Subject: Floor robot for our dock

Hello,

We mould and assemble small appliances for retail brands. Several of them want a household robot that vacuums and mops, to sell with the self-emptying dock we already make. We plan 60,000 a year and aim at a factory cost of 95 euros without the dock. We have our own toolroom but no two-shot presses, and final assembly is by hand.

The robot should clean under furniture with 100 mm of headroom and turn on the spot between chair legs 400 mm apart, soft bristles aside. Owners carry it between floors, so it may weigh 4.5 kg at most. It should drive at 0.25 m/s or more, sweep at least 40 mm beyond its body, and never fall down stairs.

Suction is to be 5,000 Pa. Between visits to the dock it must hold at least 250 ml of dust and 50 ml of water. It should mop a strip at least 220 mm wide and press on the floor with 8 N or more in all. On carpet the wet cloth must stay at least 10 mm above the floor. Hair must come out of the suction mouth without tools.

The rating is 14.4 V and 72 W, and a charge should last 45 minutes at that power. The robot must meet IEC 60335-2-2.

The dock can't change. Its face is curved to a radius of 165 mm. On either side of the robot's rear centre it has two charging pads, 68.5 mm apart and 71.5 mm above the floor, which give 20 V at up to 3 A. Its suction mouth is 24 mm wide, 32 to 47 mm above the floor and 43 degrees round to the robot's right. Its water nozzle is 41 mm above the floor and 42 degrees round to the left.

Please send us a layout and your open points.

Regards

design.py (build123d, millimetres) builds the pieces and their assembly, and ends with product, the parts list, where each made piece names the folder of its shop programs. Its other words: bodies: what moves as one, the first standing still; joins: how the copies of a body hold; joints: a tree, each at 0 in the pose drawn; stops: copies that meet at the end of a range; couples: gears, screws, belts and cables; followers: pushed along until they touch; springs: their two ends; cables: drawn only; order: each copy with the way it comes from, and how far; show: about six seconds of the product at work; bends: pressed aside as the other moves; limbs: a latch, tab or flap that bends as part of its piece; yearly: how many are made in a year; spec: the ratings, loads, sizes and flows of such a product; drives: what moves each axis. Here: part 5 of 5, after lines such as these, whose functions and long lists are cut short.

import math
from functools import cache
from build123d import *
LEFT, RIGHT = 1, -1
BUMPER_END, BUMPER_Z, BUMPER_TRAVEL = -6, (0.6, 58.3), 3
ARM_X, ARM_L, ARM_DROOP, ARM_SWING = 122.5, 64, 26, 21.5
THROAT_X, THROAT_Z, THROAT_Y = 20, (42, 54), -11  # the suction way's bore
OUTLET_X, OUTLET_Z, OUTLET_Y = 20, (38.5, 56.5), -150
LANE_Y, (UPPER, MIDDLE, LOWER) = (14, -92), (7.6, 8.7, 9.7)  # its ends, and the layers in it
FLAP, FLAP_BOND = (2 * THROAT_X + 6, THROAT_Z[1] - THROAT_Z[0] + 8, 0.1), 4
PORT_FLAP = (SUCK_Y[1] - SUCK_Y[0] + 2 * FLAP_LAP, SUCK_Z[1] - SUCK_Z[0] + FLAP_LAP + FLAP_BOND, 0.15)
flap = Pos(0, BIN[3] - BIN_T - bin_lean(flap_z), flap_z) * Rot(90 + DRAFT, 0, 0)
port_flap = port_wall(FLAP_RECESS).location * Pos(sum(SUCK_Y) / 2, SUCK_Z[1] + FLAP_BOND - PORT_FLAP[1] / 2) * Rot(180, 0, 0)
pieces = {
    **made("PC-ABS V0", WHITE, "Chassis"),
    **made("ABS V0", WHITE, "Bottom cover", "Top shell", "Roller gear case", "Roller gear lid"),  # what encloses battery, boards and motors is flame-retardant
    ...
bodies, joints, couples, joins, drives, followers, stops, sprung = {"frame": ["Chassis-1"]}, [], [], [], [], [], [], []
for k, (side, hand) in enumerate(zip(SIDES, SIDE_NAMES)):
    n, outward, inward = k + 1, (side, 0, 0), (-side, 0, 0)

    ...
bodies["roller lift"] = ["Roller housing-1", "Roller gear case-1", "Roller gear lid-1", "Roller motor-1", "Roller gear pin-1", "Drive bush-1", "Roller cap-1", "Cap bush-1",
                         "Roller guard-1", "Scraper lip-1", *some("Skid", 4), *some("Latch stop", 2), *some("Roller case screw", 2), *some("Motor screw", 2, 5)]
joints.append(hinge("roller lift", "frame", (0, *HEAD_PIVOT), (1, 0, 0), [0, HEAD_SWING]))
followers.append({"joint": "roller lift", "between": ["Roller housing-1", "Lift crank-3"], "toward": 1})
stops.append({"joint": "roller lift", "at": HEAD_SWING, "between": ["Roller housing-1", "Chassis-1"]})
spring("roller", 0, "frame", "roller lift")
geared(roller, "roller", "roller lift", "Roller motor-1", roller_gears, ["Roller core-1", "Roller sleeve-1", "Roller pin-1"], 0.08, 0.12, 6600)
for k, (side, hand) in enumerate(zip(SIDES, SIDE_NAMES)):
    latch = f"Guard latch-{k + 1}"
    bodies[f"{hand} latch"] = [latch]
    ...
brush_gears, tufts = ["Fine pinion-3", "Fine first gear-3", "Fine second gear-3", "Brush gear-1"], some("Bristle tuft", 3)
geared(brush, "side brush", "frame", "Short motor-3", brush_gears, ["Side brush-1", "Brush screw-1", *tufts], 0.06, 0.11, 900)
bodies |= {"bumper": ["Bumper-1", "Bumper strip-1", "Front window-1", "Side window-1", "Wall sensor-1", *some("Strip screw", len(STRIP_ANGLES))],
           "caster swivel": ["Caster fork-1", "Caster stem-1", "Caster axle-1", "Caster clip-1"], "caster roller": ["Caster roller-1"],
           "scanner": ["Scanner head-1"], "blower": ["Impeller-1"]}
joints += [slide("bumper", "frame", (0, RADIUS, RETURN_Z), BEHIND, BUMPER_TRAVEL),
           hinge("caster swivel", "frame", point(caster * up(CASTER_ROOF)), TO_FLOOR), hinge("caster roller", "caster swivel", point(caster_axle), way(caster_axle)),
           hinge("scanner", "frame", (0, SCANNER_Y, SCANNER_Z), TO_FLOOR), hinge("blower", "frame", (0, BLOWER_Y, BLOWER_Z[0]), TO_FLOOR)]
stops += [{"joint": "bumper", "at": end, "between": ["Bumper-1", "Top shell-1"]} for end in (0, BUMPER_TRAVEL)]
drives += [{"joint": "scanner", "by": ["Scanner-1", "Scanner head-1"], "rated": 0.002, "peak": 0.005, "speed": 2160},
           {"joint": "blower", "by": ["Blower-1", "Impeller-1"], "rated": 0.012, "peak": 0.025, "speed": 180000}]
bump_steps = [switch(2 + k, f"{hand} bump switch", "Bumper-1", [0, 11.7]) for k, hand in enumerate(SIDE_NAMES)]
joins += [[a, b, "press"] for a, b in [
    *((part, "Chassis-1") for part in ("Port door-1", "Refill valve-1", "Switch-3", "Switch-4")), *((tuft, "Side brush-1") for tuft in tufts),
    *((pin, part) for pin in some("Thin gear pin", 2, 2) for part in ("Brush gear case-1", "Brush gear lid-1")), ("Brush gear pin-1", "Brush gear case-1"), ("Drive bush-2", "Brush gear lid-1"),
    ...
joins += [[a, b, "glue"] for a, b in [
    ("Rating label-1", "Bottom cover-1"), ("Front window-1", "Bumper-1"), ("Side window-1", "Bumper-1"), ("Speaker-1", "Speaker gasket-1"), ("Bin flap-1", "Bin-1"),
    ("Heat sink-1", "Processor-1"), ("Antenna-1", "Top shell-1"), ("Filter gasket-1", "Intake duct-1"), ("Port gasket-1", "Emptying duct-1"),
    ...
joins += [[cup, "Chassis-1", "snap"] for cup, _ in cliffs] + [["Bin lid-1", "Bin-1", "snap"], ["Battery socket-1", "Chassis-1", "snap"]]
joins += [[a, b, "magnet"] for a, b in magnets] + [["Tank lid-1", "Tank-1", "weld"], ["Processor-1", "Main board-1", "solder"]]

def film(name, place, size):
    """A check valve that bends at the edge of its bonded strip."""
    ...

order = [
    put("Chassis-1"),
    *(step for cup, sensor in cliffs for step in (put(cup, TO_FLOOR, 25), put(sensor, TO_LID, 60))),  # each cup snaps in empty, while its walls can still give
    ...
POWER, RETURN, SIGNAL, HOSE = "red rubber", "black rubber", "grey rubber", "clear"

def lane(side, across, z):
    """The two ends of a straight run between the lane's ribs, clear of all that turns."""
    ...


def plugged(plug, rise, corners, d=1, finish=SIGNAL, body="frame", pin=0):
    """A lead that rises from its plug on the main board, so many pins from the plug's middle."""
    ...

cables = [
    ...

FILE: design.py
    plugged("left pad", 9, [(92, 44, 9.5), *lane(LEFT, 10, LOWER), (103, -114, 12), (56.5, -142.8, 9.6)], 1.3, RETURN, pin=0.5),
    plugged("charge", 7.5, [(60, 43, 10), (95, 40, 12), *lane(LEFT, 12.3, MIDDLE), (103, -119, 12), (64, -146, 9), (46, -150, 11), (43.2, -152.1, 14.5)], 1.6, POWER, pin=-0.5),
    plugged("left lift", 3.5, [(91, 40, 9), *lane(LEFT, 14.6, UPPER), (115, -108, 15), (113, -112, 21.5)], 1, POWER, pin=-2),
    plugged("left lift", 4.5, [(94, 44, 9), *lane(LEFT, 16.9, UPPER), (117, -101, 12), (114.4, -104.2, 21.5)], 1, RETURN, pin=-1),
    plugged("left lift", 6, [(97, 47, 10), *lane(LEFT, 14.6, LOWER), (109, -95, 13), (88, -90, 10), (85.9, -98.7, 13)], pin=1),  # flag
    plugged("left rear cliff", 4, [(105, 39, 11), (119, 23, 8), (125, -27, 11), (141, -48, 24), (141.7, -61.6, 53), (141.7, -61.6, 56.8)]),
    plugged("left wheel", 5.5, [(96, 68, 10), (82.6, 65.3, 37.1)], 1.5, POWER, "left arm", pin=-2),
    plugged("left wheel", 6.5, [(98, 69, 12), (82.6, 58.7, 33.7)], 1.5, RETURN, "left arm", pin=-1),
    plugged("left wheel", 6, [(94, 67, 19), (82.6, 62.4, 35)], body="left arm", pin=1),  # encoder
    plugged("left drop", 4, [(110, 27, 13), (119, 28.6, 13.1)], 1, POWER, pin=-0.5),
    plugged("left drop", 4, [(105, 35, 13), (113.9, 28.6, 13.1)], 1, RETURN, pin=0.5),
    plugged("left bump", 4.5, [(44, 108, 18), (50, 122, 36), (56.9, 124.6, 41.1)], 1, POWER, pin=-0.5),
    plugged("left bump", 5.5, [(55, 107, 17), (62, 117, 36), (61.1, 121.7, 41.1)], 1, RETURN, pin=0.5),
    plugged("left front cliff", 5, [(34, 111, 21), (44.4, 145.4, 53), (44.4, 145.4, 56.8)]),
    plugged("left side cliff", 5.5, [(138, 69, 9), (147.2, 37.8, 53), (147.2, 37.8, 56.8)]),
    plugged("right pad", 5, [(-88, 38, 9), *lane(RIGHT, 10, UPPER), (-102, -114, 8), (-87, -126, 8), (-47.5, -127.2, 9.6)], 1.3, POWER, pin=0.5),
    plugged("right pad", 5.5, [(-92, 44, 9.5), *lane(RIGHT, 10, LOWER), (-101, -114, 10), (-56.5, -142.8, 9.6)], 1.3, RETURN, pin=-0.5),
    plugged("charge", 8, [(-60, 44, 13), (-92, 42, 16), *lane(RIGHT, 12.3, MIDDLE), (-103, -119, 12), (-66, -146, 9.5), (-46, -152, 12), (-43.2, -152.1, 14.5)], 1.6, RETURN, pin=0.5),
    plugged("right lift", 3.5, [(-92, 39, 9.5), *lane(RIGHT, 14.6, UPPER), (-115, -108, 15), (-113, -112, 21.5)], 1, POWER, pin=-2),
    plugged("right lift", 8.5, [(-93, 40, 9), *lane(RIGHT, 16.9, UPPER), (-117, -101, 12), (-114.4, -104.2, 21.5)], 1, RETURN, pin=-1),
    plugged("right lift", 4, [(-93, 40, 11), *lane(RIGHT, 14.6, LOWER), (-108, -90, 12), (-89, -90, 13), (-85.9, -98.7, 13)], pin=1),  # flag
    plugged("right rear cliff", 3.5, [(-107, 41, 9.5), (-122, 25, 8), (-125, -27, 11), (-140, -48, 25), (-141.7, -61.6, 53), (-141.7, -61.6, 56.8)]),
    plugged("right wheel", 5.5, [(-96, 68, 10), (-82.6, 65.3, 37.1)], 1.5, POWER, "right arm", pin=-2),
    plugged("right wheel", 6.5, [(-98, 69, 12), (-82.6, 58.7, 33.7)], 1.5, RETURN, "right arm", pin=-1),
    plugged("right wheel", 6, [(-94, 67, 19), (-82.6, 62.4, 35)], body="right arm", pin=1),  # encoder
    plugged("right drop", 4, [(-110, 27, 13), (-119, 28.6, 13.1)], 1, POWER, pin=-0.5),
    plugged("right drop", 4, [(-105, 35, 13), (-113.9, 28.6, 13.1)], 1, RETURN, pin=0.5),
    plugged("right bump", 6, [(-49, 106, 18), (-47, 120, 35), (-56.9, 124.6, 41.1)], 1, POWER, pin=-0.5),
    plugged("right bump", 5, [(-58, 106, 16), (-62, 117, 36), (-61.1, 121.7, 41.1)], 1, RETURN, pin=0.5),
    plugged("right front cliff", 6, [(-38, 111, 21), (-44.4, 145.4, 53), (-44.4, 145.4, 56.8)]),
    plugged("right side cliff", 5.5, [(-138, 69, 9), (-147.2, 37.8, 53), (-147.2, 37.8, 56.8)]),
    plugged("water", 10.5, [(99, 41, 7), *lane(LEFT, 16.9, LOWER), (113.2, -92.2, 17)]),
    plugged("blower", 6.5, [(-60, 41, 10), (-88, 32, 9), *lane(RIGHT, 2.5, MIDDLE), (-92, -115, 14), (-62, -118, 30), (-30.8, -120, 33)], 1.5),
    plugged("dock receiver", 4, [(-60, 42, 14), (-90, 33, 12), *lane(RIGHT, 5.5, MIDDLE), (-91, -116, 12), (-62, -119, 16), (-36, -122, 17), (-26, -141, 15), (-6, -153, 14.5)]),
    plugged("speaker", 4, [(-104, 40, 11), (-119, 24, 10), (-123, -27, 10), (-140, -50, 24), (-144.2, -56, 31)], 1, POWER, pin=-0.5),
    plugged("speaker", 9, [(-103, 39, 7.5), (-118, 23, 8), (-124, -27, 9), (-141, -48, 20), (-144.2, -56, 27)], 1, RETURN, pin=0.5),
    plugged("bin", 6.5, [(35, 30, 24), (52, -8, 29.5), (55, -19.6, 29.9)]),
    plugged("scanner", 5, [(-13, 104, 19), (-4, 110, 28)]),
    plugged("camera", 8.5, [(-24, 118, 20), (-23, 142, 37), (-16, 150, 41)], 1.4),
    plugged("carpet", 5, [(-20, 104, 16), (-34, 124, 50), (-34, 124, 55)]),
    plugged("roller", 8, [(-8, 33, 14), (-25, 28, 24.7)], 1.5, POWER, "roller lift", pin=0.5),
    plugged("roller", 5.5, [(-7, 23, 10), (-25, 10, 23.7)], 1.5, RETURN, "roller lift", pin=-0.5),
    plugged("pump", 4.5, [(-14, 21, 14), (-20, 14, 18), (-18.3, 9, 20.4)], 1, RETURN, pin=0.5),
    plugged("pump", 5, [(-16, 18, 7), (-22, 0, 16), (-18.3, -3, 20.4)], 1, POWER, pin=-0.5),
    plugged("roller lift", 4.5, [(38, 26, 16), (47.5, 22, 18.9)], 1, POWER, pin=-2),
    plugged("roller lift", 4.5, [(38, 20, 16), (47.5, 14, 18.9)], 1, RETURN, pin=-1),
    plugged("roller lift", 5.5, [(50, 35, 12), (77, 30, 11), (77.5, 22.3, 10.4)], pin=1),  # flag
    plugged("side brush", 5.5, [(-70, 108.8, 12)], 1.3, POWER, pin=-0.5),
    plugged("side brush", 4.5, [(-80, 105, 8), (-86, 117.2, 11)], 1.3, RETURN, pin=0.5),
    plugged("wall", 4, [(-105, 86, 15), (-144, 64, 21), (-146, 36, 34), (-149.7, 31.8, 39.5)], body="bumper"),
]

product = {
    "name": "Zyle mopping robot vacuum",
    "yearly": 60000,
    "pieces": pieces, "bodies": bodies, "joins": joins, "joints": joints, "stops": stops, "couples": couples, "followers": followers, "springs": sprung, "drives": drives,
    "bends": [["Bellows-1", "Roller housing-1"], *([tuft, part] for tuft in tufts for part in ("Tyre-2", "Wheel hub-2", "Right arm case-1", "Right arm lid-1", "Roller guard-1"))],
    "limbs": [film("bin flap", flap, FLAP), film("port flap", port_flap, PORT_FLAP)],
    "cables": cables, "order": order,
    "show": [
        {"move": {"left pad crank": 180, "right pad crank": 180, "roller crank": 180, "left arm": ARM_SWING, "right arm": ARM_SWING, "bin flap": 40}, "seconds": 1.5},
        {"move": {"left wheel": 720, "right wheel": -720, "left pad": 1080, "right pad": -1080, "roller": -2160, "side brush": -1080, "caster roller": 1440, "scanner": 2160, "blower": 3600},
         "seconds": 3, "steady": True},
        {"move": {"bumper": BUMPER_TRAVEL}, "seconds": 0.3},
        {"move": {"bumper": 0, "caster swivel": 180, "left wheel": 540, "right wheel": -900, "left pad crank": 0, "right pad crank": 0, "roller crank": 0}, "seconds": 1.2},
    ],
    "spec": {"grams": 3920, "volts": 14.4, "watts": 72,
             "flows": [{"of": "air", "bar": 0.05, "in": [0, THROAT_Y + 8, sum(THROAT_Z) / 2], "out": [0, OUTLET_Y + 2, sum(OUTLET_Z) / 2], "open": {"bin flap": 40}, "shut": {"bin flap": 0}}]},
}
